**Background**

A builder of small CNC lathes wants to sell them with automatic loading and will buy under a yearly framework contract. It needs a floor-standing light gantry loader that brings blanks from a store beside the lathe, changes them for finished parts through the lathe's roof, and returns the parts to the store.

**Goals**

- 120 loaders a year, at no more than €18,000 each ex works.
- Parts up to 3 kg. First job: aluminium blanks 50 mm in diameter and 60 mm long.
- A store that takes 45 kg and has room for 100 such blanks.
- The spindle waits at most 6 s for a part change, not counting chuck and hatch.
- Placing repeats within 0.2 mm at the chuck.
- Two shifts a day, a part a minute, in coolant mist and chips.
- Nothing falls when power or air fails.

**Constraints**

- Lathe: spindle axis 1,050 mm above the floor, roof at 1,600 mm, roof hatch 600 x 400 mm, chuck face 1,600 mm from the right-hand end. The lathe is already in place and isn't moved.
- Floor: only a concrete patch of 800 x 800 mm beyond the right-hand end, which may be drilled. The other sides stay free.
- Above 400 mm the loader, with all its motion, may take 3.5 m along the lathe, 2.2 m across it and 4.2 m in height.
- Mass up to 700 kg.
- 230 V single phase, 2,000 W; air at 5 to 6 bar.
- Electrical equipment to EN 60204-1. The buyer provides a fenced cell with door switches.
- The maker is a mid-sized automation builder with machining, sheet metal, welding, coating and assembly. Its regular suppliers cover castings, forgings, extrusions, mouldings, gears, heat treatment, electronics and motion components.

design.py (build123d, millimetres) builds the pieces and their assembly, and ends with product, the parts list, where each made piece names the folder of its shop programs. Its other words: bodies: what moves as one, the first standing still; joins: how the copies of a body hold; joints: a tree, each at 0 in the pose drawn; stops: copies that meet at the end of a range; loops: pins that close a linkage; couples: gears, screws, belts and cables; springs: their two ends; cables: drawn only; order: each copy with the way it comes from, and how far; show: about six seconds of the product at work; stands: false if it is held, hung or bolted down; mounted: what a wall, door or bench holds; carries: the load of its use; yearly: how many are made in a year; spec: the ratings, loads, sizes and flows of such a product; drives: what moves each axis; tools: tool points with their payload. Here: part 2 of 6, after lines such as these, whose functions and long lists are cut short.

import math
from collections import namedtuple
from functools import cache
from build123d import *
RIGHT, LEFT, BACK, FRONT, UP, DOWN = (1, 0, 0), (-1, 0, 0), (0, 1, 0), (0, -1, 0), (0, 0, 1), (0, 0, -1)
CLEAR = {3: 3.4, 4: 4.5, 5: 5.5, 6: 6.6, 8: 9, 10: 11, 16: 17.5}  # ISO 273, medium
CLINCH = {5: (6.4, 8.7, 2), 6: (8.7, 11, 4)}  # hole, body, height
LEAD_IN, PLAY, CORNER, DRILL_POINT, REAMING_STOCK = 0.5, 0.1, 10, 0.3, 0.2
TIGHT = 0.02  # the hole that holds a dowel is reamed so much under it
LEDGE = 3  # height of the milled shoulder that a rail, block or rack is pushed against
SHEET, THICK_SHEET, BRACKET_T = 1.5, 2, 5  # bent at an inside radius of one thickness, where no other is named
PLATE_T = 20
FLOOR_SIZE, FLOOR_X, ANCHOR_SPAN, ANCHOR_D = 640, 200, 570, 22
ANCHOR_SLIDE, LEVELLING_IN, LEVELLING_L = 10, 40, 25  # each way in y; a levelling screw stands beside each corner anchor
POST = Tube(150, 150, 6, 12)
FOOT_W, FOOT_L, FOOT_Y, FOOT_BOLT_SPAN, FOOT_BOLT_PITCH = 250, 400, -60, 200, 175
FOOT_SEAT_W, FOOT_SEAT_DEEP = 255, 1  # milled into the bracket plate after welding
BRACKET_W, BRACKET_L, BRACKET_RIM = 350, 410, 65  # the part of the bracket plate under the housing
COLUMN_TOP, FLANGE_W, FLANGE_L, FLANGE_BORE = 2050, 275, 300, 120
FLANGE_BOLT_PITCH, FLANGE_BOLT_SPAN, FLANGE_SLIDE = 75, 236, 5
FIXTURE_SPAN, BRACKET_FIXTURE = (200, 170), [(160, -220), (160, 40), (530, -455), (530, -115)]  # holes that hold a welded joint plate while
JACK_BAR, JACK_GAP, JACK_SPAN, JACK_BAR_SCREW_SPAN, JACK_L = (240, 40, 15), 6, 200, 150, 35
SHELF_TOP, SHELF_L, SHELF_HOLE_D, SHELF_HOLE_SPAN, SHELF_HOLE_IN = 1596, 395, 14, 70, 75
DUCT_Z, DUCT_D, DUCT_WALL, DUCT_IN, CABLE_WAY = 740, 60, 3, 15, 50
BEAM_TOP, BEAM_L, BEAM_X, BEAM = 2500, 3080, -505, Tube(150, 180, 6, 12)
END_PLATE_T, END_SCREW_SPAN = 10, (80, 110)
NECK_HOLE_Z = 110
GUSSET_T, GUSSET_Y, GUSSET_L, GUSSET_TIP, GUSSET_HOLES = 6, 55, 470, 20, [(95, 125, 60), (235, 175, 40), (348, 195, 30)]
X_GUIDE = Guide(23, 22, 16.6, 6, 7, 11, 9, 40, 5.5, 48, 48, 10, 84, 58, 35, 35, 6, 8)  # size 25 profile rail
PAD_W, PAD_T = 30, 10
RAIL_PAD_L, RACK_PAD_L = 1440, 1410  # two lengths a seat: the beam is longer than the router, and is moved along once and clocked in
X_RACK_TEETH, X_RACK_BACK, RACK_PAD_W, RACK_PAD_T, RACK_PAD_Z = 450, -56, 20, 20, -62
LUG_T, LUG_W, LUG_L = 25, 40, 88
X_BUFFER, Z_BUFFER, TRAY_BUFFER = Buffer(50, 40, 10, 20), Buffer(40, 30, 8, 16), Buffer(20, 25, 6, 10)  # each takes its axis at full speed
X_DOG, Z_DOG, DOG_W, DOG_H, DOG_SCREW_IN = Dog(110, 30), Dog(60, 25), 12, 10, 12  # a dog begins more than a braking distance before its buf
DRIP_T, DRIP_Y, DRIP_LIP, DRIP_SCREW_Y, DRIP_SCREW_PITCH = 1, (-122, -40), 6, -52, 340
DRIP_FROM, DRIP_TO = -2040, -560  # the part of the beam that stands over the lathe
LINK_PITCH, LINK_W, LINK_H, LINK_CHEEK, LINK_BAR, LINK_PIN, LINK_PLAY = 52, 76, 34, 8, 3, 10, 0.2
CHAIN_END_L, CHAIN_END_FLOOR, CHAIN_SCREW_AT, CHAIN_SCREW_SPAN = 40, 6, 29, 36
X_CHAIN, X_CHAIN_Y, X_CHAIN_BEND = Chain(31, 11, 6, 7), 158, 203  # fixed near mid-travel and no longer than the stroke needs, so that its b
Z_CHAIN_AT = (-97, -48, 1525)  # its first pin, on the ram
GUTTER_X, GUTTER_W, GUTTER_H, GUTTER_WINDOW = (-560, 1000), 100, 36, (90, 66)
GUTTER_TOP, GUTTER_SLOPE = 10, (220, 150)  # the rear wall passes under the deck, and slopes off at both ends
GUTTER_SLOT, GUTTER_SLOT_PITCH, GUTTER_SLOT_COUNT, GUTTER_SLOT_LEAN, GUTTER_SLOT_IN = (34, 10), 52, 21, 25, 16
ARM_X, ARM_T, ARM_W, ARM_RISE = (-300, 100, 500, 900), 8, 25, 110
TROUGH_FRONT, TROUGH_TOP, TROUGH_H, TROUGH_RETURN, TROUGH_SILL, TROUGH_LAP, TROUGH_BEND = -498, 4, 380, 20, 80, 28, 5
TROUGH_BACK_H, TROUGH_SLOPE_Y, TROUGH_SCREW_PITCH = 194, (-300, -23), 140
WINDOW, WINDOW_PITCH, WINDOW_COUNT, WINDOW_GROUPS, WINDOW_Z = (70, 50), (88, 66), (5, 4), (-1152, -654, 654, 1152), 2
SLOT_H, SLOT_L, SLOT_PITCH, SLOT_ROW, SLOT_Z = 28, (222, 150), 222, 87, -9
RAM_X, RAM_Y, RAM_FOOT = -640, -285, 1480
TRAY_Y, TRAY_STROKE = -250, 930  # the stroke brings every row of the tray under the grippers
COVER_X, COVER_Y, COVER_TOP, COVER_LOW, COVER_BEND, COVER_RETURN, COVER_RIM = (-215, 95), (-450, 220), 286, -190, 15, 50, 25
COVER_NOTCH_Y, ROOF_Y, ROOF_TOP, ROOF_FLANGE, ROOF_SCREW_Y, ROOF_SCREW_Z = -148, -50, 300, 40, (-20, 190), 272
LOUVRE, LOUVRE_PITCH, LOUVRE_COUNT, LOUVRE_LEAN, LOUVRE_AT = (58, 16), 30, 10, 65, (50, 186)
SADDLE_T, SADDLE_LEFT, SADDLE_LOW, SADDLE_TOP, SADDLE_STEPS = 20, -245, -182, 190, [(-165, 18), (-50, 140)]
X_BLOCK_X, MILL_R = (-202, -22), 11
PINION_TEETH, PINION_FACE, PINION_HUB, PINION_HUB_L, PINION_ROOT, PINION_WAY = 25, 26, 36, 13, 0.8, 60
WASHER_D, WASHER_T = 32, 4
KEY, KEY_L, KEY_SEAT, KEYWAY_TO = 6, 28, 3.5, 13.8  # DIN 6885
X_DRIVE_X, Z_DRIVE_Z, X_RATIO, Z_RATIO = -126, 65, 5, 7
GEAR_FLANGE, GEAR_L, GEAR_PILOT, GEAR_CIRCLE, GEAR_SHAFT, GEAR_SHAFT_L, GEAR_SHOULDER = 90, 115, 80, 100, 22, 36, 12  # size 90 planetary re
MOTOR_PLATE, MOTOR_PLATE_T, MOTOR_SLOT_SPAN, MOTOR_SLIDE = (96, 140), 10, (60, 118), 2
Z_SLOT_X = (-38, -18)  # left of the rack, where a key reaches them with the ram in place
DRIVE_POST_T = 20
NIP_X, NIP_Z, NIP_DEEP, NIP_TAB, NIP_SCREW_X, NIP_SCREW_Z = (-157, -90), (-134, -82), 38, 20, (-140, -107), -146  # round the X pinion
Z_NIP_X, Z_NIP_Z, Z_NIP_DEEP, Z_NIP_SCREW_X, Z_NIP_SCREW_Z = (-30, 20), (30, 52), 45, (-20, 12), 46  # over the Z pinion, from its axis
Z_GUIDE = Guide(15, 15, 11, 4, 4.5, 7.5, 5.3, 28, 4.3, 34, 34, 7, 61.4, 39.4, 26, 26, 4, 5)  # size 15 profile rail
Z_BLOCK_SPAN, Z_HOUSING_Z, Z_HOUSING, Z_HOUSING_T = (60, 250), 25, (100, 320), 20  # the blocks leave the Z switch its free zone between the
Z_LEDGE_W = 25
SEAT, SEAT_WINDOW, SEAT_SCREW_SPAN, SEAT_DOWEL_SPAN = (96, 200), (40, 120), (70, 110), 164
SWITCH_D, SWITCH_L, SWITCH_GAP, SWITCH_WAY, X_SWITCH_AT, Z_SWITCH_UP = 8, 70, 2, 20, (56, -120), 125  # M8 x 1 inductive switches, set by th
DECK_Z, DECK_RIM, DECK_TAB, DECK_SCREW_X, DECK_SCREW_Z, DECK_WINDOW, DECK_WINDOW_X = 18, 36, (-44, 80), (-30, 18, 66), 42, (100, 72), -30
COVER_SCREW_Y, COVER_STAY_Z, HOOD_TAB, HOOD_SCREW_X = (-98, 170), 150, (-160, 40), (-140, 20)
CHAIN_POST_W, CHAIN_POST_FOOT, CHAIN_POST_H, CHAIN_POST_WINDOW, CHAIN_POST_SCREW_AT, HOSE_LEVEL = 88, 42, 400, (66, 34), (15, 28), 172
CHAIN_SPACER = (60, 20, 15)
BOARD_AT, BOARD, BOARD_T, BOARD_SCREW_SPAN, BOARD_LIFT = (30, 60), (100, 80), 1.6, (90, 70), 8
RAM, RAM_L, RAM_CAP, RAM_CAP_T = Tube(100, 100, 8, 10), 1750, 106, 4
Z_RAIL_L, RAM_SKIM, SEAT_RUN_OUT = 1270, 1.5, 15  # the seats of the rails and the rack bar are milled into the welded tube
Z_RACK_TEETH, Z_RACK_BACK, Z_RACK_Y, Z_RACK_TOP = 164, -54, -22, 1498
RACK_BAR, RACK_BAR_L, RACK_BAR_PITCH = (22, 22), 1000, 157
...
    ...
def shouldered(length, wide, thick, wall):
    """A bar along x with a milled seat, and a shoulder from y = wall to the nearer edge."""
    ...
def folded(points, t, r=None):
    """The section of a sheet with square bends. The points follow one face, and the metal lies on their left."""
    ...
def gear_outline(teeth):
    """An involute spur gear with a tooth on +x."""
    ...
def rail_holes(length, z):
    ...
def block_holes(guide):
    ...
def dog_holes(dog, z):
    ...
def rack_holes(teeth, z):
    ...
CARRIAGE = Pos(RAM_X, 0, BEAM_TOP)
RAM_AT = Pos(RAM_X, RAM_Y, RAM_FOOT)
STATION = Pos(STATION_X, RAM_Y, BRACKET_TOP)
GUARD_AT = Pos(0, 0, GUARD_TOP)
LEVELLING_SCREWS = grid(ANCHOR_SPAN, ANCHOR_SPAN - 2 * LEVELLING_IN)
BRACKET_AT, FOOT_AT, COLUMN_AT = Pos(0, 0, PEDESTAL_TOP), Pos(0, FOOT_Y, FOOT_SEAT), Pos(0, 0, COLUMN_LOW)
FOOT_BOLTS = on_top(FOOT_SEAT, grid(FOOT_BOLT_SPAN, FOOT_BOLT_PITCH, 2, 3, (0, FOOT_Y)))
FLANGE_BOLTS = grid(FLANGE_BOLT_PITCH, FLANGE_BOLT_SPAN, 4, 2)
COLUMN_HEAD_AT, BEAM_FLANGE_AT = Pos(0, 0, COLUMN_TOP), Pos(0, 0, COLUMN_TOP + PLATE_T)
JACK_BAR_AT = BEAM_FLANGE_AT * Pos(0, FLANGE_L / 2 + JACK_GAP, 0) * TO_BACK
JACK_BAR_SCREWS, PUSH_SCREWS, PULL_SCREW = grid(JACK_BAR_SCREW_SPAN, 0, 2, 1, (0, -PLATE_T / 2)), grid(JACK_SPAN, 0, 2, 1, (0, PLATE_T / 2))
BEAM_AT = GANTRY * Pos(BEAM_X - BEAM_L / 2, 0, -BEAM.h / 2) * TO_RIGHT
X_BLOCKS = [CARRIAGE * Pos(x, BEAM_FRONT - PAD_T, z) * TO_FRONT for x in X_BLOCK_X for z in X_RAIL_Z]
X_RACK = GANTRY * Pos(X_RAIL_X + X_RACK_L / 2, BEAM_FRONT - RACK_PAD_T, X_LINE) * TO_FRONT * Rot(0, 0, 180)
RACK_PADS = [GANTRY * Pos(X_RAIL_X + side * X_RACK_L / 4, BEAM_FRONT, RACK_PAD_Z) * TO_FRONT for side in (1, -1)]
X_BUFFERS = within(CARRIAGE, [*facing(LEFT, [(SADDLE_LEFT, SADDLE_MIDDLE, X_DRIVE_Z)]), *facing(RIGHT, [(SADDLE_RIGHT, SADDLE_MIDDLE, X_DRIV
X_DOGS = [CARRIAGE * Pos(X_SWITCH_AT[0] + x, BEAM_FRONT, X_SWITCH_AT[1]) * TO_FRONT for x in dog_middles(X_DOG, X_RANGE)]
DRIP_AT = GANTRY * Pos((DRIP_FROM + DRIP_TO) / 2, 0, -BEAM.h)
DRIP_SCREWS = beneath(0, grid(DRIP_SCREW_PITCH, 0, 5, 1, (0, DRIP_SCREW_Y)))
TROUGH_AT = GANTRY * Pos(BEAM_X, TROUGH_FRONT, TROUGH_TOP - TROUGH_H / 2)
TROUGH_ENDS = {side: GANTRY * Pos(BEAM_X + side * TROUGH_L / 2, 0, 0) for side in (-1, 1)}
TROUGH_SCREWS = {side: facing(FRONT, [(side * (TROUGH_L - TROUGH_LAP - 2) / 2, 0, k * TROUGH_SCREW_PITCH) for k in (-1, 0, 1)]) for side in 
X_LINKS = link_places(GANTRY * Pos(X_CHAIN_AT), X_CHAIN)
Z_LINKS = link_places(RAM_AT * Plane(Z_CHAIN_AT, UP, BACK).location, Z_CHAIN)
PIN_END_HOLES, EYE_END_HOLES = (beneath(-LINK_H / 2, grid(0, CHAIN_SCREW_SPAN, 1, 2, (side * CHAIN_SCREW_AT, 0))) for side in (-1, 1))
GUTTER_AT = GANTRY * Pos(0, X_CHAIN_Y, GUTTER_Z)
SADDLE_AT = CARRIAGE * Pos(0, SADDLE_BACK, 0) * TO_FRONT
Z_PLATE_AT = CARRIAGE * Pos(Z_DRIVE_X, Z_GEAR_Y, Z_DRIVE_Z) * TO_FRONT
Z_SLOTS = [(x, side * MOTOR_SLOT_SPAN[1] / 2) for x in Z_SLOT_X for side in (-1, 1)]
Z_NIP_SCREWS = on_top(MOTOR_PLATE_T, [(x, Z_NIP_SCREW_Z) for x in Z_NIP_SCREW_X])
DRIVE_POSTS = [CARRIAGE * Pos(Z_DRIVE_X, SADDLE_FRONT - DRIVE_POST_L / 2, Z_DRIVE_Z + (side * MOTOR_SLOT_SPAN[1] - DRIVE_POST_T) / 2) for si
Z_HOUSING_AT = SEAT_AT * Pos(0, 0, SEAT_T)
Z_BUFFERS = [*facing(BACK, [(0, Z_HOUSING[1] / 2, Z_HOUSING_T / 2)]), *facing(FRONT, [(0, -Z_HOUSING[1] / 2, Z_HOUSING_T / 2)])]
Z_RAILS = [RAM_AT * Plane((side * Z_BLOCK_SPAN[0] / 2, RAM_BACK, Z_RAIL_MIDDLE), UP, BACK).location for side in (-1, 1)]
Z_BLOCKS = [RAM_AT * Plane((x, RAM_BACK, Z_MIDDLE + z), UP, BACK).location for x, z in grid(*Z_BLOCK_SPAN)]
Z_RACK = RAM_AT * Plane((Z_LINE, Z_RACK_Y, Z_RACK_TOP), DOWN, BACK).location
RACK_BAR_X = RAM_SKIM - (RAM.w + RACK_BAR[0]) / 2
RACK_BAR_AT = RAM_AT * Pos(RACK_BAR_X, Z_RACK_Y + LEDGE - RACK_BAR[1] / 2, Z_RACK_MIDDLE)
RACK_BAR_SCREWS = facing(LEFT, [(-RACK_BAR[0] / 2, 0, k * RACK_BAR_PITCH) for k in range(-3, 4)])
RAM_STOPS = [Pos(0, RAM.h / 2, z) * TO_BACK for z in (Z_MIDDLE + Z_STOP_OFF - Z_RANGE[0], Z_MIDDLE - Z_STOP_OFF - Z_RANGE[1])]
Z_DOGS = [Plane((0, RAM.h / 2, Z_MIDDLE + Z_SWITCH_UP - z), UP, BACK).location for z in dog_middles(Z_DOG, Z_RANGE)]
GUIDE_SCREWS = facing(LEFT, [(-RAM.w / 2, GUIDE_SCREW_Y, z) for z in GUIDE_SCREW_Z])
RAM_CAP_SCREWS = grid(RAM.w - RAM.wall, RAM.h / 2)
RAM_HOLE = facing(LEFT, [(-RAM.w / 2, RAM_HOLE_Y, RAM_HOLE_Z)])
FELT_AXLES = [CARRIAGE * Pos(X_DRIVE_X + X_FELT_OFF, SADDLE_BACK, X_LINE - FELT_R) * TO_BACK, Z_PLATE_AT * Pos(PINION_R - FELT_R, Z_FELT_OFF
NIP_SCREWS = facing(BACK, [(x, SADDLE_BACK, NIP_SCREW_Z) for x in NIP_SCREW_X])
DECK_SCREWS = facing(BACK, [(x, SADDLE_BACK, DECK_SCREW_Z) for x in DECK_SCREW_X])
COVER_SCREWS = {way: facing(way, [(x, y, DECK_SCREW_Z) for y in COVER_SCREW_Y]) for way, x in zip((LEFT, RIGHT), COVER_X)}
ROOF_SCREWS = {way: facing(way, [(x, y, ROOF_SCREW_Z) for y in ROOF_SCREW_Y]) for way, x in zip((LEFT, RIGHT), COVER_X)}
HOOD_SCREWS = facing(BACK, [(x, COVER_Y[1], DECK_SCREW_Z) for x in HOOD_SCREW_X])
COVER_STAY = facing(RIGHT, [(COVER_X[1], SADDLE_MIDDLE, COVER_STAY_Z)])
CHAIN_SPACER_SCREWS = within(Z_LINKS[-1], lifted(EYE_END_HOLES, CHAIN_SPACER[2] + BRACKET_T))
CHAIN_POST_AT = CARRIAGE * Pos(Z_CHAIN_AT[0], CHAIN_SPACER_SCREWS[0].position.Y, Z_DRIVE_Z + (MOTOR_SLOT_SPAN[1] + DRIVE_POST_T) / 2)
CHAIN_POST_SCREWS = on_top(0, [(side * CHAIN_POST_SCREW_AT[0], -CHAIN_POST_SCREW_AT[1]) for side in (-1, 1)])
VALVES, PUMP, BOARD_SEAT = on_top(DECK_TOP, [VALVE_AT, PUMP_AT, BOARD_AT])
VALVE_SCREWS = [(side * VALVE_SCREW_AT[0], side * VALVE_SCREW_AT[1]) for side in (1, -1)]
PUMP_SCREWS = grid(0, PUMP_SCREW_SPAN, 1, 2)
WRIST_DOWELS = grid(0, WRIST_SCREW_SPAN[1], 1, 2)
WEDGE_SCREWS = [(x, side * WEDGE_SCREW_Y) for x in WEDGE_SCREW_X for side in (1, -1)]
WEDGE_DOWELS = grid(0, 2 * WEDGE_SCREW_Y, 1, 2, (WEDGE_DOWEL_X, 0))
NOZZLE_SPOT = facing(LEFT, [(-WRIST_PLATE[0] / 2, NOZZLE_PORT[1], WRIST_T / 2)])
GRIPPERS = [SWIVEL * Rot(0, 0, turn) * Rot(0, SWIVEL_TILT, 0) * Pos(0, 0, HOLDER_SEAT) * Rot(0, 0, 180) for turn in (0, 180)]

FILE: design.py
GRIPPER_PORTS = [Plane((GRIPPER_FLAT, side * GRIPPER_PORT[0], GRIPPER_PORT[1]), DOWN, RIGHT).location for side in (1, -1)]
GRIPPER_REEDS = [Rot(0, 0, side * REED_ANGLE) * Plane((GRIPPER_D / 2, 0, REED_Z), DOWN, RIGHT).location for side in (1, -1)]
JAW_TURNS = [Rot(0, 0, angle) for angle in JAW_ANGLES]
JAWS = within(GRIPPERS, JAW_TURNS)
FINGER_SCREWS = [(r, 0) for r in FINGER_SCREW_R]
SERRATIONS = [(FINGER_R[0], FINGER_H - (k + 2) * SERRATION_PITCH) for k in range(SERRATION_COUNT)]
PUSHER_AT = GRIPPERS[1] * Pos(0, 0, JAW_TOP)

LEFT_WALL = Pos(-HOUSING_W / 2, 0, 0) * TO_RIGHT  # its x is the station's y; the outside lies under z = 0
REAR_WALL = Pos(0, HOUSING_L / 2, 0) * TO_FRONT
FRONT_PAN, REAR_PAN = (Pos(0, side * HOUSING_L / 2, 0) for side in (-1, 1))
FRONT_SCREWS, REAR_SCREWS = ([*beneath(0, grid(PAN_SCREW_SPAN, 0, 2, 1, (0, y))), *facing(LEFT, [(-HOUSING_W / 2, y, PAN_SCREW_Z)])] for y in (PAN_SCREW_IN, -PAN_SCREW_IN))
PAN_SCREWS = within(FRONT_PAN, FRONT_SCREWS) + within(REAR_PAN, REAR_SCREWS)
DUCT_AT = (-RAM_Y, DUCT_Z - BRACKET_TOP)
DOOR_SCREWS = grid((DOOR[0] - DOOR_LAP) / 2, DOOR[1] - DOOR_LAP, 3, 2)
DOOR_SEAT = LEFT_WALL * Pos(DOOR_AT)
FAN_SCREWS = grid(FAN_SCREW_SPAN, FAN_SCREW_SPAN)
AIR_UNIT_SCREWS = grid(AIR_UNIT_SCREW_SPAN, 0, 2, 1)
AIR_UNIT = STATION * Pos(AIR_UNIT_AT[0], HOUSING_L / 2, AIR_UNIT_AT[1]) * TO_BACK
DUMP_SEAT = STATION * Pos(DUMP_VALVE_AT[0], HOUSING_L / 2, DUMP_VALVE_AT[1]) * TO_BACK
DUMP_SCREWS = grid(0, DUMP_SCREW_SPAN, 1, 2)
FILTERS = [STATION * LEFT_WALL * Pos(EXIT_AT) * Rot(0, 180, 0), STATION * REAR_WALL * Pos(FAN_AT) * Rot(0, 180, 0)]
FILTER_SCREWS = grid(FILTER_SCREW_SPAN, FILTER_SCREW_SPAN)
CONTROL_AT = STATION * Pos(0, CONTROL_Y, SHEET)
UNIT_AT = {name: STATION * Pos(unit.x, unit.y, SHEET + CONTROL_T) for name, unit in UNITS.items()}
UNIT_SCREWS = [UNIT_AT[name] * spot for name, unit in UNITS.items() for spot in on_top(0, grid(0, unit.l + UNIT_EAR[0], 1, 2))]
FRAME_EARTH = STATION * Pos(FRAME_EARTH_AT)
FOOT_BARS = within(STATION, on_top(SHEET, grid(TRACK, 0, 2, 1)))
FOOT_BAR_SCREWS = beneath(0, grid(0, FOOT_BAR_SCREW_PITCH, 1, 3))
BED_AT = STATION * Pos(0, 0, HOUSING_H)
BED_REAR_AT, DRAIN = (BED_AT * Pos(x, HOUSING_L / 2, z) * TO_BACK for x, z in ((0, 0), DRAIN_AT))
TRAY_RAILS = [STATION * Pos(side * TRACK / 2, 0, TRAY_RAIL_Z) * Rot(0, 0, 90) for side in (-1, 1)]
SLIDE_AT = STATION * Pos(0, TRAY_Y, SLIDE_Z)
TRAY_BLOCKS = [SLIDE_AT * Pos(x, y, -TRAY_GUIDE.high) * Rot(0, 0, 90) for x, y in grid(TRACK, TRAY_BLOCK_SPAN)]
TRAY_AT = SLIDE_AT * Pos(0, 0, SLIDE_T)
TRAY_SCREWS, TRAY_PINS = grid(TRACK, TRAY_SCREW_SPAN), grid(TRACK, 0, 2, 1)
FIXED_BLOCK, MOTOR_BLOCK, LOOSE_BLOCK, NUT_BRACKET_AT, SCREW_AT = (
    STATION * Pos(0, y, SCREW_Z) * TO_BACK for y in (BLOCK_Y, MOTOR_BLOCK_Y, -BLOCK_Y - BLOCK_T, TRAY_Y - NUT_BRACKET[1] / 2, SHOULDER_Y))
BLOCK_SCREWS, BLOCK_DOWELS = (facing(BACK, [(side * apart / 2, -SCREW_HEIGHT, BLOCK_T / 2) for side in (-1, 1)]) for apart in (BLOCK_SCREW_SPAN, BLOCK_DOWEL_SPAN))
DRIVE_CROSS, IDLE_CROSS = (STATION * Pos(0, side * (TRAY_SWITCH_Y + (length - SWITCH_BRACKET[1]) / 2), CROSS_Z) for side, length in ((1, DRIVE_CROSS_L), (-1, IDLE_CROSS_L)))
SWITCH_BRACKETS = [STATION * Pos(SWITCH_BRACKET_X, side * TRAY_SWITCH_Y, CROSS_Z + PAD_T) for side in (1, -1)]
SWITCH_BRACKET_SCREWS = on_top(0, [(SWITCH_BRACKET_SCREW_AT[0], side * SWITCH_BRACKET_SCREW_AT[1]) for side in (-1, 1)])
SWITCH_BRACKET_HOLE = facing(RIGHT, [(BRACKET_T, 0, SCREW_HEIGHT)])
TRAY_MOTOR = STATION * Pos(0, MOTOR_BLOCK_Y + BLOCK_T, SCREW_Z) * TO_FRONT * Rot(0, 0, -90)  # its plugs point right
GUARD_FLOOR_AT = GUARD_AT * Pos(STATION_X + HOUSING_W / 2, GUARD_MID_Y, GUARD_LIP - GUARD_H)
GUARD_SCREWS = facing(RIGHT, [(STATION_X + HOUSING_W / 2, GUARD_MID_Y + k * GUARD_SCREW_PITCH, BRACKET_TOP + GUARD_SCREW_Z) for k in (-1, 0, 1)])
GUARD_TAB_AT = [(GUARD_TAB_X, MESH_FIRST[1] - k * MESH_PITCH) for k in (0, 2)]
GUARD_TAB_SCREWS = within(GUARD_AT, facing(FRONT, [(x, -POST.h / 2, z) for x, z in GUARD_TAB_AT]))


# ---------------------------------------------------------------- Base and column

def make_floor_plate():
    with BuildPart() as plate:
        with BuildSketch():
            RectangleRounded(FLOOR_SIZE, FLOOR_SIZE, CORNER)
            with GridLocations(ANCHOR_SPAN / 2, ANCHOR_SPAN, 3, 2):
                SlotCenterToCenter(2 * ANCHOR_SLIDE, ANCHOR_D, 90, mode=Mode.SUBTRACT)
        extrude(amount=PLATE_T)
        tap(on_top(PLATE_T, LEVELLING_SCREWS), 16, PLATE_T)
    return plate.part


def make_pedestal():
    return vented(PEDESTAL_CUT)


def make_brace_upright():
    return sawn(UPRIGHT_CUT)


def make_brace_sill():
    return vented(SILL_CUT)


def make_brace_knee():
    return sawn(KNEE_CUT)


def make_brace_strut():
    return vented(STRUT_CUT)


def make_brace_rung():
    return vented(RUNG_CUT)


def make_bracket_plate():
    """Tops the pedestal and its brace, and carries both the column and the tray station."""
    left, right, front, back = -FOOT_W / 2, FOOT_W / 2, FOOT_Y - FOOT_L / 2, FOOT_Y + FOOT_L / 2
    x0, x1, y0, y1 = STATION_X - BRACKET_W / 2, STATION_X + BRACKET_W / 2, RAM_Y - BRACKET_L / 2, RAM_Y + BRACKET_L / 2
    with BuildPart() as plate:
        with BuildSketch() as outline:
            Polygon((left, front), (right, front), (x0, y0), (x1, y0), (x1, y1), (x0 + BRACKET_RIM, y1), (right, back), (left, back), align=None)
            fillet(outline.vertices(), 2 * CORNER)
            span(x0 + BRACKET_RIM, x1 - BRACKET_RIM, y0 + BRACKET_RIM, y1 - BRACKET_RIM, 2 * CORNER, Mode.SUBTRACT)
        extrude(amount=PLATE_T)
        with BuildSketch(Plane.XY.offset(PLATE_T)):
            span(left, left + FOOT_SEAT_W, y0, back)
        extrude(amount=-FOOT_SEAT_DEEP, mode=Mode.SUBTRACT)
        tap(seen_from(BRACKET_AT, FOOT_BOLTS), 16, PLATE_T - FOOT_SEAT_DEEP)
        drill(on_top(PLATE_T, BRACKET_FIXTURE), CLEAR[6], PLATE_T)
        drill(seen_from(BRACKET_AT, lifted(within(FOOT_BARS, FOOT_BAR_SCREWS), SHEET + PLATE_T)), CLEAR[10], PLATE_T)
        tap(seen_from(BRACKET_AT, [FRAME_EARTH]), 4, 8, blind=True)
    return plate.part


def make_column_foot():
    with BuildPart() as foot:
        with BuildSketch():
            RectangleRounded(FOOT_W, FOOT_L, 2 * CORNER)
        extrude(amount=PLATE_T)
        drill(seen_from(FOOT_AT, lifted(FOOT_BOLTS, PLATE_T)), CLEAR[16], PLATE_T)
        drill(on_top(PLATE_T, grid(*FIXTURE_SPAN)), CLEAR[6], PLATE_T)
    return foot.part


def make_column():
    with BuildPart() as column:
        add(sawn(COLUMN_CUT))
        drill(facing(RIGHT, [(POST.w / 2, 0, DUCT_Z - COLUMN_LOW)]), CABLE_WAY, POST.wall)
        tap(seen_from(COLUMN_AT, GUARD_TAB_SCREWS), 6, POST.wall)
    return column.part


def make_cable_duct():
    with BuildPart() as duct:
        with BuildSketch():
            Circle(DUCT_D / 2)
            Circle(DUCT_D / 2 - DUCT_WALL, mode=Mode.SUBTRACT)
        extrude(amount=DUCT_L)
    return duct.part


def make_shelf():
    with BuildPart() as shelf:
        with BuildSketch() as outline:
            span(POST.r - POST.w / 2, POST.w / 2 - POST.r, 0, SHELF_L)
            fillet(outline.vertices().group_by(Axis.Y)[-1], CORNER)
        extrude(amount=PLATE_T)
        drill(on_top(PLATE_T, grid(SHELF_HOLE_SPAN, 0, 2, 1, (0, SHELF_L - SHELF_HOLE_IN))), SHELF_HOLE_D, PLATE_T)
    return shelf.part


def flange_outline():
    with BuildSketch(mode=Mode.PRIVATE) as outline:
        RectangleRounded(FLANGE_W, FLANGE_L, CORNER)
        Circle(FLANGE_BORE / 2, mode=Mode.SUBTRACT)
    return outline.sketch


def make_column_head():
    with BuildPart() as head:
        with BuildSketch():
            add(flange_outline())
            span(-JACK_BAR[0] / 2, JACK_BAR[0] / 2, FLANGE_L / 2, FLANGE_L / 2 + JACK_GAP)
        extrude(amount=PLATE_T)
        tap(on_top(PLATE_T, FLANGE_BOLTS), 16, PLATE_T)
        drill(on_top(PLATE_T, grid(*FIXTURE_SPAN)), CLEAR[6], PLATE_T)
        tap(seen_from(COLUMN_HEAD_AT, within(JACK_BAR_AT, on_top(0, JACK_BAR_SCREWS))), 10, 23, blind=True)
    return head.part


def make_jack_bar():
    """Its two outer screws push the beam's flange and the middle one pulls it, which shifts and slews the grippers onto the spindle's line."""
    with BuildPart() as bar:
        Box(*JACK_BAR, align=STAND)
        drill(on_top(JACK_BAR[2], JACK_BAR_SCREWS + PULL_SCREW), CLEAR[10], JACK_BAR[2])
        tap(on_top(JACK_BAR[2], PUSH_SCREWS), 10, JACK_BAR[2])
    return bar.part


# ---------------------------------------------------------------- Beam and trough

def make_beam_flange():
    with BuildPart() as flange:
        with BuildSketch():
            add(flange_outline())
            with Locations(*FLANGE_BOLTS):
                SlotCenterToCenter(2 * FLANGE_SLIDE, CLEAR[16], 90, mode=Mode.SUBTRACT)
        extrude(amount=PLATE_T)
        tap(seen_from(BEAM_FLANGE_AT, within(JACK_BAR_AT, on_top(-JACK_GAP, PULL_SCREW))), 10, 23, blind=True)
        drill(on_top(PLATE_T, grid(*FIXTURE_SPAN)), CLEAR[6], PLATE_T)
    return flange.part


def make_beam_neck():
    with BuildPart() as neck:
        add(sawn(NECK_CUT))
        drill(facing(BACK, [(0, POST.h / 2, NECK_HOLE_Z)]), CABLE_WAY, POST.wall)
    return neck.part


def make_gusset():
    high = NECK_CUT.length
    with BuildPart() as gusset:
        with BuildSketch():
            Polygon((0, 0), ((FLANGE_W - POST.w) / 2 - CORNER, 0), (GUSSET_L, high - GUSSET_TIP), (GUSSET_L, high), (0, high), align=None)
            for x, y, d in GUSSET_HOLES:
                with Locations((x, y)):
                    Circle(d / 2, mode=Mode.SUBTRACT)
        extrude(amount=GUSSET_T / 2, both=True)
    return gusset.part


def make_beam():
    with BuildPart() as beam:
        add(sawn(BEAM_CUT))
        tap(seen_from(BEAM_AT, within(X_DOGS, dog_holes(X_DOG, 0))), 4, BEAM.wall)
        tap(seen_from(BEAM_AT, within(DRIP_AT, DRIP_SCREWS)), 5, BEAM.wall)
    return beam.part


def make_beam_end_plate():
    with BuildPart() as plate:
        with BuildSketch():
            RectangleRounded(BEAM.w, BEAM.h, BEAM.r)
        extrude(amount=END_PLATE_T)
        tap(on_top(END_PLATE_T, grid(*END_SCREW_SPAN)), 6, END_PLATE_T)
    return plate.part


def make_rail_pad():
    with BuildPart() as pad:
        add(shouldered(RAIL_PAD_L, PAD_W, PAD_T, -X_GUIDE.w / 2))
        tap(rail_holes(RAIL_PAD_L, PAD_T), X_GUIDE.screw, PAD_T)
    return pad.part


def make_rack_pad():
    with BuildPart() as pad:
        add(shouldered(RACK_PAD_L, RACK_PAD_W, RACK_PAD_T, X_RACK_BACK - RACK_PAD_Z))
        tap(seen_from(RACK_PADS[0], within(X_RACK, rack_holes(X_RACK_TEETH // 2, 0))), 6, RACK_PAD_T)
    return pad.part


def make_stop_lug():
    """Its origin is where the buffer meets it."""
    root = BEAM_FRONT - SADDLE_MIDDLE
    with BuildPart() as lug:
        with BuildSketch() as outline:
            span(root - LUG_L, root, -LUG_W / 2, LUG_W / 2)
            fillet(outline.vertices().group_by(Axis.X)[0], CORNER)
        extrude(amount=-LUG_T)
    return lug.part


def switch_dog(dog):
    with BuildPart() as bar:
        Box(sum(dog), DOG_W, DOG_H, align=STAND)
        countersink(dog_holes(dog, DOG_H), 4, DOG_H)
    return bar.part


def make_x_switch_dog():
    return switch_dog(X_DOG)


def make_z_switch_dog():
    return switch_dog(Z_DOG)

def make_gutter_arm():
    """Its origin is on the beam's back, level with the gutter's underside."""
    reach = X_CHAIN_Y + GUTTER_W / 2 - BEAM.w / 2
    with BuildPart() as arm:
        with BuildSketch() as outline:
            Polygon((0, -ARM_W), (reach, -ARM_W), (reach, 0), (ARM_W, 0), (ARM_W, ARM_RISE), (0, ARM_RISE), align=None)
            round_off(outline, [(ARM_W, 0), (reach, -ARM_W), (ARM_W, ARM_RISE), (0, -ARM_W)], CORNER)
        extrude(amount=ARM_T / 2, both=True)
    return arm.part


def make_chain_gutter():
    """Its floor carries the X chain's lower run over the whole travel, and its tall rear wall screens the bend and the upper run."""
    half, top = GUTTER_W / 2, GUTTER_TOP - GUTTER_Z
    with BuildPart() as gutter:
        with BuildSketch(Plane.YZ.offset(GUTTER_X[0])):
            add(folded([(-half, GUTTER_H), (-half, 0), (half, 0), (half, top)], THICK_SHEET))
        extrude(amount=GUTTER_X[1] - GUTTER_X[0])
        with BuildSketch(Plane.XZ.offset(-half)):
            for end, inward in zip(GUTTER_X, (1, -1)):
                Polygon((end, top), (end, top - GUTTER_SLOPE[1]), (end + inward * GUTTER_SLOPE[0], top), align=None)
            with Locations((sum(GUTTER_X) / 2, top - GUTTER_SLOT_IN)), GridLocations(GUTTER_SLOT_PITCH, 0, GUTTER_SLOT_COUNT, 1):
                SlotOverall(*GUTTER_SLOT, GUTTER_SLOT_LEAN)
        extrude(amount=THICK_SHEET, mode=Mode.SUBTRACT)
        with BuildSketch(), Locations((GUTTER_WINDOW_X, 0)):
            RectangleRounded(*GUTTER_WINDOW, CORNER)
        extrude(amount=THICK_SHEET, mode=Mode.SUBTRACT)
        sink(seen_from(GUTTER_AT, lifted(within(X_LINKS[0], PIN_END_HOLES), THICK_SHEET)), CLEAR[5], THICK_SHEET)
    return gutter.part


def make_drip_pan():
    with BuildPart() as pan:
        with BuildSketch(Plane.YZ):
            add(folded([(DRIP_Y[0], DRIP_LIP - DRIP_T), (DRIP_Y[0], -DRIP_T), (DRIP_Y[1], -DRIP_T)], DRIP_T))
        extrude(amount=(DRIP_TO - DRIP_FROM) / 2, both=True)
        sink(lifted(DRIP_SCREWS, DRIP_T), CLEAR[5], DRIP_T)
    return pan.part


def make_trough_front():
    half = TROUGH_H / 2
    with BuildPart() as front:
        with BuildSketch(Plane.YZ):
            add(folded([(TROUGH_RETURN, half), (0, half), (0, -half), (TROUGH_SILL, -half)], SHEET, TROUGH_BEND))  # the wide sill stiffens the span
        extrude(amount=TROUGH_L / 2, both=True)
        with BuildSketch(Plane.XZ):
            with Locations(*[(x, WINDOW_Z) for x in WINDOW_GROUPS]), GridLocations(*WINDOW_PITCH, *WINDOW_COUNT):
                RectangleRounded(*WINDOW, 3)
            with Locations((0, SLOT_Z + SLOT_ROW / 2)), GridLocations(2 * SLOT_PITCH, 2 * SLOT_ROW, 2, 2):
                RectangleRounded(SLOT_L[0], SLOT_H, CORNER)
            with Locations((0, SLOT_Z - SLOT_ROW / 2)), GridLocations(SLOT_PITCH, 2 * SLOT_ROW, 4, 2):
                RectangleRounded(SLOT_L[1], SLOT_H, CORNER)
        extrude(amount=-SHEET, mode=Mode.SUBTRACT)
        sink(TROUGH_SCREWS[-1] + TROUGH_SCREWS[1], CLEAR[6], SHEET)
    return front.part


def make_right_trough_end():
    """Its origin is on its inner face, level with the beam's top."""
    front, back, top, low = TROUGH_FRONT + SHEET, BEAM.w / 2, TROUGH_TOP, TROUGH_TOP - TROUGH_H
    bend, step = 2 * SHEET, TROUGH_TOP - TROUGH_BACK_H
    with BuildPart() as end:
        with BuildSketch(Plane.YZ):
            Polygon((front + bend, low), (TROUGH_SLOPE_Y[0], low), (TROUGH_SLOPE_Y[1], step), (back, step), (back, top - bend), (front + bend, top - bend), align=None)
            with Locations(*grid(*END_SCREW_SPAN, at=(0, -BEAM.h / 2))):
                Circle(CLEAR[6] / 2, mode=Mode.SUBTRACT)
        extrude(amount=SHEET)
        with BuildSketch(Plane.XY.offset(low + bend + TROUGH_BEND)):  # lap behind the trough's front
            add(folded([(-TROUGH_LAP, front), (SHEET, front), (SHEET, front + TROUGH_LAP)], SHEET))
        extrude(amount=TROUGH_H - 2 * (bend + TROUGH_BEND))
        with BuildSketch(Plane.XZ.offset(-back)):  # top flange
            add(folded([(SHEET, top - TROUGH_RETURN), (SHEET, top), (-TROUGH_RETURN, top)], SHEET))
        extrude(amount=back - front - TROUGH_RETURN)
        sink(seen_from(TROUGH_ENDS[1], within(TROUGH_AT, TROUGH_SCREWS[1])), CLINCH[6][0], 2 * SHEET)
    return end.part


def make_left_trough_end():
    return mirror(make_right_trough_end(), Plane.YZ)


# ---------------------------------------------------------------- Carriage

def make_saddle():
    """Rides on the four X blocks; its z = 0 face lies on them."""
    (x1, y1), (x2, y2) = SADDLE_STEPS
    x_drive, z_drive = (X_DRIVE_X, X_DRIVE_Z), (Z_DRIVE_X, Z_DRIVE_Z)
    with BuildPart() as saddle:
        with BuildSketch() as outline:
            Polygon((SADDLE_LEFT, SADDLE_LOW), (SADDLE_RIGHT, SADDLE_LOW), (SADDLE_RIGHT, SADDLE_TOP), (x2, SADDLE_TOP), (x2, y2), (x1, y2), (x1, y1), (SADDLE_LEFT, y1), align=None)
            fillet(outline.vertices(), MILL_R)
            with Locations(x_drive):
                Circle(PINION_WAY / 2, mode=Mode.SUBTRACT)
            with Locations(z_drive):
                RectangleRounded(GEAR_FLANGE + 2 * MOTOR_SLIDE, GEAR_FLANGE, MILL_R, mode=Mode.SUBTRACT)
        extrude(amount=SADDLE_T)
        with BuildSketch(Plane.XY.offset(SADDLE_T)), Locations(x_drive):  # the X motor plate slides in here
            RectangleRounded(MOTOR_PLATE[0] + 4 * PLAY, MOTOR_PLATE[1] + 2 * MOTOR_SLIDE, MILL_R)
        extrude(amount=-MOTOR_PLATE_T, mode=Mode.SUBTRACT)
        tap(beneath(0, grid(*MOTOR_SLOT_SPAN, at=x_drive)), 6, SADDLE_T - MOTOR_PLATE_T)
        counterbore(seen_from(SADDLE_AT, lifted(within(X_BLOCKS, block_holes(X_GUIDE)), SADDLE_T)), 6, SADDLE_T)
        counterbore(beneath(0, grid(*MOTOR_SLOT_SPAN, at=z_drive)), 6, SADDLE_T)
        tap(on_top(SADDLE_T, grid(*SEAT_SCREW_SPAN, at=(0, Z_HOUSING_Z))), 8, SADDLE_T)
        dowels = on_top(SADDLE_T, grid(0, SEAT_DOWEL_SPAN, 1, 2, (0, Z_HOUSING_Z)))
        ream(dowels[:1], 8, SADDLE_T)
        dowel_slot(dowels, 8, 13)
        tap(on_top(SADDLE_T, [X_SWITCH_AT]), SWITCH_D, SADDLE_T, pitch=1)
        drill(on_top(SADDLE_T, [(0, Z_HOUSING_Z + Z_SWITCH_UP)]), SWITCH_WAY, SADDLE_T)  # the Z switch comes out through here
        tap(seen_from(SADDLE_AT, FELT_AXLES[:1]), 8, SADDLE_T)
        tap(seen_from(SADDLE_AT, within(CARRIAGE, DECK_SCREWS)), 6, SADDLE_T)
        tap(seen_from(SADDLE_AT, within(CARRIAGE, NIP_SCREWS)), 5, SADDLE_T)
        tap(seen_from(SADDLE_AT, within(CARRIAGE, lifted(COVER_STAY, -SHEET))), 5, 13, blind=True)
        tap(seen_from(SADDLE_AT, X_BUFFERS), X_BUFFER.thread, X_BUFFER.stud + 3, blind=True)
    return saddle.part


def motor_plate(slots, slot_angle):
    """The reducer's face lies on z = 0; the slots set the mesh."""
    with BuildPart(mode=Mode.PRIVATE) as plate:
        with BuildSketch():
            RectangleRounded(*MOTOR_PLATE, MILL_R)
            with Locations(*slots):
                SlotCenterToCenter(2 * MOTOR_SLIDE, CLEAR[6], slot_angle, mode=Mode.SUBTRACT)
        extrude(amount=MOTOR_PLATE_T)
        bore([OVER], GEAR_PILOT, MOTOR_PLATE_T)
        countersink(on_top(MOTOR_PLATE_T, ring(GEAR_CIRCLE)), 6, MOTOR_PLATE_T)
    return plate.part


def make_x_motor_plate():
    return motor_plate(grid(*MOTOR_SLOT_SPAN), 90)


def make_z_motor_plate():
    with BuildPart() as plate:
        add(motor_plate(Z_SLOTS, 0))
        tap(seen_from(Z_PLATE_AT, FELT_AXLES[1:]), 8, MOTOR_PLATE_T)
        tap(Z_NIP_SCREWS, 4, MOTOR_PLATE_T)
    return plate.part


def make_pinion():
    with BuildPart() as pinion:
        rod(PINION_HUB, 0, PINION_HUB_L)
        chamfer(pinion.edges().group_by(Axis.Z)[0], LEAD_IN)
        with BuildSketch(Plane.XY.offset(PINION_HUB_L)):
            add(gear_outline(PINION_TEETH))
        extrude(amount=PINION_FACE)
        fillet(pinion.edges().filter_by(GeomType.CIRCLE).filter_by_position(Axis.Z, PINION_HUB_L - PLAY, PINION_HUB_L + PLAY).sort_by(SortBy.LENGTH)[-1], PINION_ROOT)
        rod(GEAR_SHAFT, 0, PINION_L, Mode.SUBTRACT)
        lead_in([OVER], GEAR_SHAFT)
        with BuildSketch():
            span(0, KEYWAY_TO, -KEY / 2, KEY / 2)
        extrude(amount=PINION_L, mode=Mode.SUBTRACT)
    return pinion.part


def make_pinion_washer():
    with BuildPart() as washer:
        with BuildSketch():
            Circle(WASHER_D / 2)
            Circle(CLEAR[8] / 2, mode=Mode.SUBTRACT)
        extrude(amount=WASHER_T)
    return washer.part


def make_nip_guard():
    """Shuts the X pinion in against the rack."""
    (left, right), (low, top), back = NIP_X, NIP_Z, SADDLE_BACK + NIP_DEEP
    with BuildPart() as guard:
        with BuildSketch(Plane.XZ.offset(-back)):
            add(folded([(left, top), (left, low), (right, low), (right, top)], SHEET))
        extrude(amount=NIP_DEEP - 3 * SHEET)
        with BuildSketch(Plane.YZ.offset(left + 3 * SHEET)):
            add(folded([(back, low + SHEET), (SADDLE_BACK, low + SHEET), (SADDLE_BACK, low - NIP_TAB)], SHEET))
        extrude(amount=right - left - 6 * SHEET)
        sink(lifted(NIP_SCREWS, SHEET), CLEAR[5], SHEET)
    return guard.part


def make_z_nip_guard():
    """A roof over the Z pinion, which keeps the head's hoses out of its teeth at the bottom of the stroke."""
    (left, right), (low, top) = Z_NIP_X, Z_NIP_Z
    with BuildPart() as guard:
        with BuildSketch(Plane.YZ.offset(left)):
            add(folded([(low, MOTOR_PLATE_T + Z_NIP_DEEP), (low, MOTOR_PLATE_T), (top, MOTOR_PLATE_T)], SHEET))
        extrude(amount=right - left)
        sink(lifted(Z_NIP_SCREWS, SHEET), CLEAR[4], SHEET)
    return guard.part


def make_drive_post():
    """Two of these hold the Z motor plate out before the saddle."""
    with BuildPart() as post:
        with BuildSketch():
            RectangleRounded(MOTOR_PLATE[0], DRIVE_POST_L, 2)
        extrude(amount=DRIVE_POST_T)
        tap(facing(BACK, [(side * MOTOR_SLOT_SPAN[0] / 2, DRIVE_POST_L / 2, DRIVE_POST_T / 2) for side in (-1, 1)]), 6, 15, blind=True)
        tap(facing(FRONT, [(x, -DRIVE_POST_L / 2, DRIVE_POST_T / 2) for x in Z_SLOT_X]), 6, 15, blind=True)
        tap(seen_from(DRIVE_POSTS[1], within(CHAIN_POST_AT, CHAIN_POST_SCREWS)), 5, 12, blind=True)
    return post.part


def make_adjusting_seat():
    """Its thickness sets how far the ram stands before the beam; plumb and line are set at the floor plate and the jack bar."""
    with BuildPart() as seat:
        with BuildSketch():
            RectangleRounded(*SEAT, 5)
            RectangleRounded(*SEAT_WINDOW, MILL_R, mode=Mode.SUBTRACT)
        extrude(amount=SEAT_T)
        drill(on_top(SEAT_T, grid(*SEAT_SCREW_SPAN)), CLEAR[8], SEAT_T)
        ream(on_top(SEAT_T, grid(0, SEAT_DOWEL_SPAN, 1, 2)), 8 - TIGHT, SEAT_T)
    return seat.part


def make_z_housing():
    """The left blocks bear on its ledge; the right ones are tightened on the bench, while all four run on the ram's rails."""
    ledge = (Z_GUIDE.wide - Z_BLOCK_SPAN[0]) / 2
    with BuildPart() as housing:
        with BuildSketch():
            RectangleRounded(*Z_HOUSING, 5)
        extrude(amount=Z_HOUSING_T)
        with BuildSketch(Plane.XY.offset(Z_HOUSING_T)):
            span(ledge, ledge + Z_LEDGE_W, -Z_HOUSING[1] / 2, Z_HOUSING[1] / 2)
        extrude(amount=LEDGE)
        counterbore(seen_from(Z_HOUSING_AT, lifted(within(Z_BLOCKS, block_holes(Z_GUIDE)), Z_HOUSING_T)), 4, Z_HOUSING_T)
        counterbore(on_top(Z_HOUSING_T, grid(*SEAT_SCREW_SPAN)), 8, Z_HOUSING_T)
        dowels = beneath(0, grid(0, SEAT_DOWEL_SPAN, 1, 2))
        ream(dowels[:1], 8, Z_HOUSING_T + LEDGE)
        dowel_slot(dowels, 8, 13)
        tap(on_top(Z_HOUSING_T + LEDGE, [(0, Z_SWITCH_UP)]), SWITCH_D, Z_HOUSING_T + LEDGE, pitch=1)
        tap(Z_BUFFERS, Z_BUFFER.thread, Z_BUFFER.stud + 3, blind=True)
    return housing.part


def make_deck():
    """Reaches back over the beam with the valves, board and pump, and drives the X chain."""
    left, right, rim = COVER_X[0] + SHEET, SADDLE_RIGHT, DECK_Z + DECK_RIM
    rear = COVER_Y[1] - SHEET
    front, back = SADDLE_BACK + 3 * BRACKET_T, rear - 3 * BRACKET_T
    with BuildPart() as deck:
        with BuildSketch(Plane.XZ.offset(-back)):
            add(folded([(left, rim), (left, DECK_Z), (right, DECK_Z), (right, rim)], BRACKET_T))
        extrude(amount=back - front)
        for (start, end), section in ((DECK_TAB, [(SADDLE_BACK, rim), (SADDLE_BACK, DECK_Z), (front, DECK_Z)]), (HOOD_TAB, [(back, DECK_Z), (rear, DECK_Z), (rear, rim)])):
            with BuildSketch(Plane.YZ.offset(start)):
                add(folded(section, BRACKET_T))
            extrude(amount=end - start)
        with BuildSketch(Plane.XY.offset(DECK_Z)), Locations((DECK_WINDOW_X, X_CHAIN_Y)):
            RectangleRounded(*DECK_WINDOW, CORNER)
        extrude(amount=BRACKET_T, mode=Mode.SUBTRACT)
        sink(lifted(DECK_SCREWS, BRACKET_T), CLEAR[6], BRACKET_T)
        sink(seen_from(CARRIAGE, lifted(within(X_LINKS[-1], EYE_END_HOLES), BRACKET_T)), CLEAR[5], BRACKET_T)
        tap(lifted(COVER_SCREWS[LEFT] + COVER_SCREWS[RIGHT] + HOOD_SCREWS, -SHEET), 5, BRACKET_T)
        tap(within(VALVES, on_top(0, VALVE_SCREWS)) + within(PUMP, on_top(0, PUMP_SCREWS)), 4, BRACKET_T)
        tap(within(BOARD_SEAT, on_top(0, grid(*BOARD_SCREW_SPAN))), 3, BRACKET_T)
    return deck.part


def make_chain_post():
    """Holds the Z chain's end, and backs the leg that stands on it."""
    with BuildPart() as post:
        with BuildSketch(Plane.YZ):
            add(folded([(-CHAIN_POST_FOOT, 0), (0, 0), (0, CHAIN_POST_H)], BRACKET_T))
        extrude(amount=CHAIN_POST_W / 2, both=True)
        with BuildSketch(Plane.XZ), Locations((0, BEAM_TOP + HOSE_LEVEL - CHAIN_POST_AT.position.Z)):
            RectangleRounded(*CHAIN_POST_WINDOW, 5)
        extrude(amount=BRACKET_T, mode=Mode.SUBTRACT)
        sink(lifted(CHAIN_POST_SCREWS, BRACKET_T) + seen_from(CHAIN_POST_AT, CHAIN_SPACER_SCREWS), CLEAR[5], BRACKET_T)
    return post.part


def make_chain_spacer():
    """Leaves the links room to swing out before the post as they roll into the bend."""
    with BuildPart() as spacer:
        Box(*CHAIN_SPACER, align=STAND)
        drill(on_top(CHAIN_SPACER[2], grid(CHAIN_SCREW_SPAN, 0, 2, 1)), CLEAR[5], CHAIN_SPACER[2])
    return spacer.part


def make_junction_board():
    with BuildPart() as board:
        with BuildSketch():
            Rectangle(*BOARD)
            with GridLocations(*BOARD_SCREW_SPAN, 2, 2):
                Circle(3.2 / 2, mode=Mode.SUBTRACT)
        extrude(amount=BOARD_T)
    return board.part


def cover_openings():
    """What both sides of the cover lose: the notch over the beam and the buffer, and the motor's vents."""
    with BuildSketch(mode=Mode.PRIVATE) as openings:
        span(COVER_NOTCH_Y, COVER_Y[1] + CORNER, COVER_LOW - CORNER, DECK_TOP, 2)
        with Locations((SADDLE_MIDDLE, X_DRIVE_Z)):
            Circle(X_BUFFER.d / 2 + 4)
        with Locations(LOUVRE_AT), GridLocations(LOUVRE_PITCH, 0, LOUVRE_COUNT, 1):
            SlotOverall(*LOUVRE, LOUVRE_LEAN)
    return openings.sketch


def make_cover_shell():
    (left, right), (front, back) = COVER_X, COVER_Y
    with BuildPart() as shell:
        with BuildSketch(Plane.XY.offset(COVER_LOW)):
            add(folded([(left, front + COVER_RETURN), (left, front), (right, front), (right, back)], SHEET, COVER_BEND))
        extrude(amount=COVER_TOP - COVER_LOW)
        with BuildSketch(Plane.XZ.offset(SHEET - ROOF_Y)):  # rim along the open top
            add(folded([(right, COVER_TOP - COVER_RIM), (right, COVER_TOP + 3 * SHEET), (right - COVER_RIM, COVER_TOP + 3 * SHEET)], SHEET))
        extrude(amount=ROOF_Y - front - 2 * COVER_BEND)
        with BuildSketch(Plane.YZ.offset(right)):
            add(cover_openings())
        extrude(amount=-SHEET, mode=Mode.SUBTRACT)
        sink(COVER_SCREWS[RIGHT] + ROOF_SCREWS[RIGHT] + COVER_STAY, CLEAR[5], SHEET)
    return shell.part


def make_cover_side():
    with BuildPart() as side:
        with BuildSketch():
            span(COVER_Y[0] + COVER_RETURN, COVER_Y[1], COVER_LOW, COVER_TOP)
            add(cover_openings(), mode=Mode.SUBTRACT)
            with Locations(*[(y, DECK_SCREW_Z) for y in COVER_SCREW_Y], *[(y, ROOF_SCREW_Z) for y in ROOF_SCREW_Y]):
                Circle(CLEAR[5] / 2, mode=Mode.SUBTRACT)
        extrude(amount=SHEET)
    return side.part


def make_cover_hood():
    """Comes off to the rear, and lays bare the board, valves, pump and Z motor."""
    left, right, back, low = COVER_X[0] + SHEET, COVER_X[1] - SHEET, COVER_Y[1], ROOF_TOP - ROOF_FLANGE
    with BuildPart() as hood:
        with BuildSketch(Plane.XZ.offset(3 * SHEET - back)):
            add(folded([(right, low), (right, ROOF_TOP), (left, ROOF_TOP), (left, low)], SHEET))
        extrude(amount=back - 3 * SHEET - ROOF_Y)
        with BuildSketch(Plane.YZ.offset(left + 3 * SHEET)):
            add(folded([(back, DECK_TOP), (back, ROOF_TOP), (ROOF_Y, ROOF_TOP)], SHEET))
        extrude(amount=right - left - 6 * SHEET)
        with BuildSketch(Plane.XZ.offset(-back)):
            span(left + LEAD_IN, right - LEAD_IN, DECK_TOP, COVER_TOP)
        extrude(amount=SHEET)
        sink(ROOF_SCREWS[LEFT] + ROOF_SCREWS[RIGHT], CLINCH[5][0], 2 * SHEET)
        sink(HOOD_SCREWS, CLEAR[5], SHEET)
    return hood.part


# ---------------------------------------------------------------- Ram

def make_ram():
    """Both rails bear on the land that is left between their seats."""
    with BuildPart() as ram:
        add(sawn(RAM_CUT))
        with BuildSketch(Plane.XZ.offset(-RAM_BACK)), Locations(*grid(Z_BLOCK_SPAN[0] - Z_GUIDE.w + RAM.w, 0, 2, 1, (0, Z_RAIL_MIDDLE))):
            RectangleRounded(RAM.w, Z_RAIL_L + 2 * SEAT_RUN_OUT, MILL_R)
        extrude(amount=-RAM_SKIM, mode=Mode.SUBTRACT)
        with BuildSketch(Plane.YZ.offset(-RAM.w / 2)), Locations((Z_RACK_Y + LEDGE + LEAD_IN - RAM.h / 2, Z_RACK_MIDDLE)):
            RectangleRounded(RAM.h, RACK_BAR_L + 2 * SEAT_RUN_OUT, MILL_R)
        extrude(amount=RAM_SKIM, mode=Mode.SUBTRACT)
        tap(seen_from(RAM_AT, within(Z_RAILS, rail_holes(Z_RAIL_L, 0))), Z_GUIDE.screw, RAM.wall)
        tap(seen_from(RAM_AT, lifted(within(RACK_BAR_AT, RACK_BAR_SCREWS), -RACK_BAR[0])), 5, RAM.wall)
        tap(within(RAM_STOPS, on_top(0, grid(*RAM_STOP_SCREW_SPAN))), 6, RAM.wall)
        tap(GUIDE_SCREWS, 5, RAM.wall)
        tap(within(Z_DOGS, dog_holes(Z_DOG, 0)), 4, RAM.wall)
        tap(on_top(RAM_L, RAM_CAP_SCREWS), 4, 10, blind=True)
        drill(RAM_HOLE, GROMMET_HOLE, RAM.wall)
    return ram.part


def make_ram_flange():
    with BuildPart() as flange:
        with BuildSketch():
            RectangleRounded(*WRIST_PLATE, CORNER)
            RectangleRounded(WRIST_WINDOW, WRIST_WINDOW, BLOCK_ROOT, mode=Mode.SUBTRACT)
        extrude(amount=WRIST_T)
        drill(beneath(0, grid(*WRIST_SCREW_SPAN)), CLEAR[8], WRIST_T)
        ream(beneath(0, WRIST_DOWELS), 6 - TIGHT, WRIST_T)
    return flange.part


def make_ram_cap():
    with BuildPart() as cap:
        with BuildSketch():
            RectangleRounded(RAM_CAP, RAM_CAP, RAM.r + (RAM_CAP - RAM.w) / 2)
            with Locations(*RAM_CAP_SCREWS):
                Circle(CLEAR[4] / 2, mode=Mode.SUBTRACT)
        extrude(amount=RAM_CAP_T)
    return cap.part


def make_rack_bar():
    with BuildPart() as bar:
        with BuildSketch():
            Rectangle(*RACK_BAR)
            span(-RACK_BAR[0], Z_RACK_BACK - RACK_BAR_X, RACK_BAR[1] / 2 - LEDGE, RACK_BAR[1], mode=Mode.SUBTRACT)
        extrude(amount=RACK_BAR_L / 2, both=True)
        countersink(RACK_BAR_SCREWS, 5, RACK_BAR[0])
        tap(seen_from(RACK_BAR_AT, within(Z_RACK, rack_holes(Z_RACK_TEETH, 0))), 6, RACK_BAR[1] - LEDGE)
    return bar.part


def make_ram_stop():
    """The upper one is the catch that keeps the ram from falling through."""
    with BuildPart() as stop:
        Box(*RAM_STOP, align=STAND)
        counterbore(on_top(RAM_STOP[2], grid(*RAM_STOP_SCREW_SPAN)), 6, RAM_STOP[2])
    return stop.part


def make_chain_guide():
    front, right = Z_CHAIN_AT[1] - LINK_H / 2 - THICK_SHEET, -RAM.w / 2
    with BuildPart() as guide:
        with BuildSketch(Plane.XY.offset(GUIDE_Z[0])):
            add(folded([(GUIDE_LEFT, GUIDE_LEGS_Y[0]), (GUIDE_LEFT, front), (right, front), (right, GUIDE_LEGS_Y[1])], THICK_SHEET))
        extrude(amount=GUIDE_Z[1] - GUIDE_Z[0])
        with BuildSketch(Plane.YZ.offset(right)):  # the hoses pass into the ram here
            span(Z_RACK_Y - RACK_BAR[1], CORNER, GUIDE_Z[0] - CORNER, RAM_HOLE_Z + HOSE_WAY, 5)
        extrude(amount=-THICK_SHEET, mode=Mode.SUBTRACT)
        sink(lifted(GUIDE_SCREWS + seen_from(RAM_AT, within(Z_LINKS[0], PIN_END_HOLES)), THICK_SHEET), CLEAR[5], THICK_SHEET)
        sink(facing(FRONT, [((GUIDE_LEFT + right + side * GUIDE_TIE_SPAN) / 2, front, z) for side in (-1, 1) for z in GUIDE_TIE_Z]), GUIDE_TIE_D, THICK_SHEET)
    return guide.part


# ---------------------------------------------------------------- Head

def make_wrist_plate():
    with BuildPart() as plate:
        with BuildSketch():
            RectangleRounded(*WRIST_PLATE, CORNER)
        extrude(amount=WRIST_T)
        tap(on_top(WRIST_T, grid(*WRIST_SCREW_SPAN)), 8, WRIST_T)
        for dowels in (on_top(WRIST_T, WRIST_DOWELS), beneath(0, WEDGE_DOWELS)):
            ream(dowels[:1], 6, WRIST_T)
            dowel_slot(dowels, 6, 9)
        drill(on_top(WRIST_T, WEDGE_SCREWS), CLEAR[6], WRIST_T)
        drill(on_top(WRIST_T, [(WEDGE_BORE_X, 0)]), HOSE_WAY, WRIST_T)
        tap(on_top(WRIST_T, [HUB_AT]), 6, WRIST_T)
        drill(NOZZLE_SPOT, 5, WRIST_PLATE[0] / 2 + NOZZLE_PORT[0] + 2, blind=True)  # air passage from the port to the nozzle
        tap(NOZZLE_SPOT, NOZZLE_THREAD, NOZZLE_STUD + 2, blind=True)
        tap(on_top(WRIST_T, [NOZZLE_PORT]), 5, 5.5, blind=True)
    return plate.part
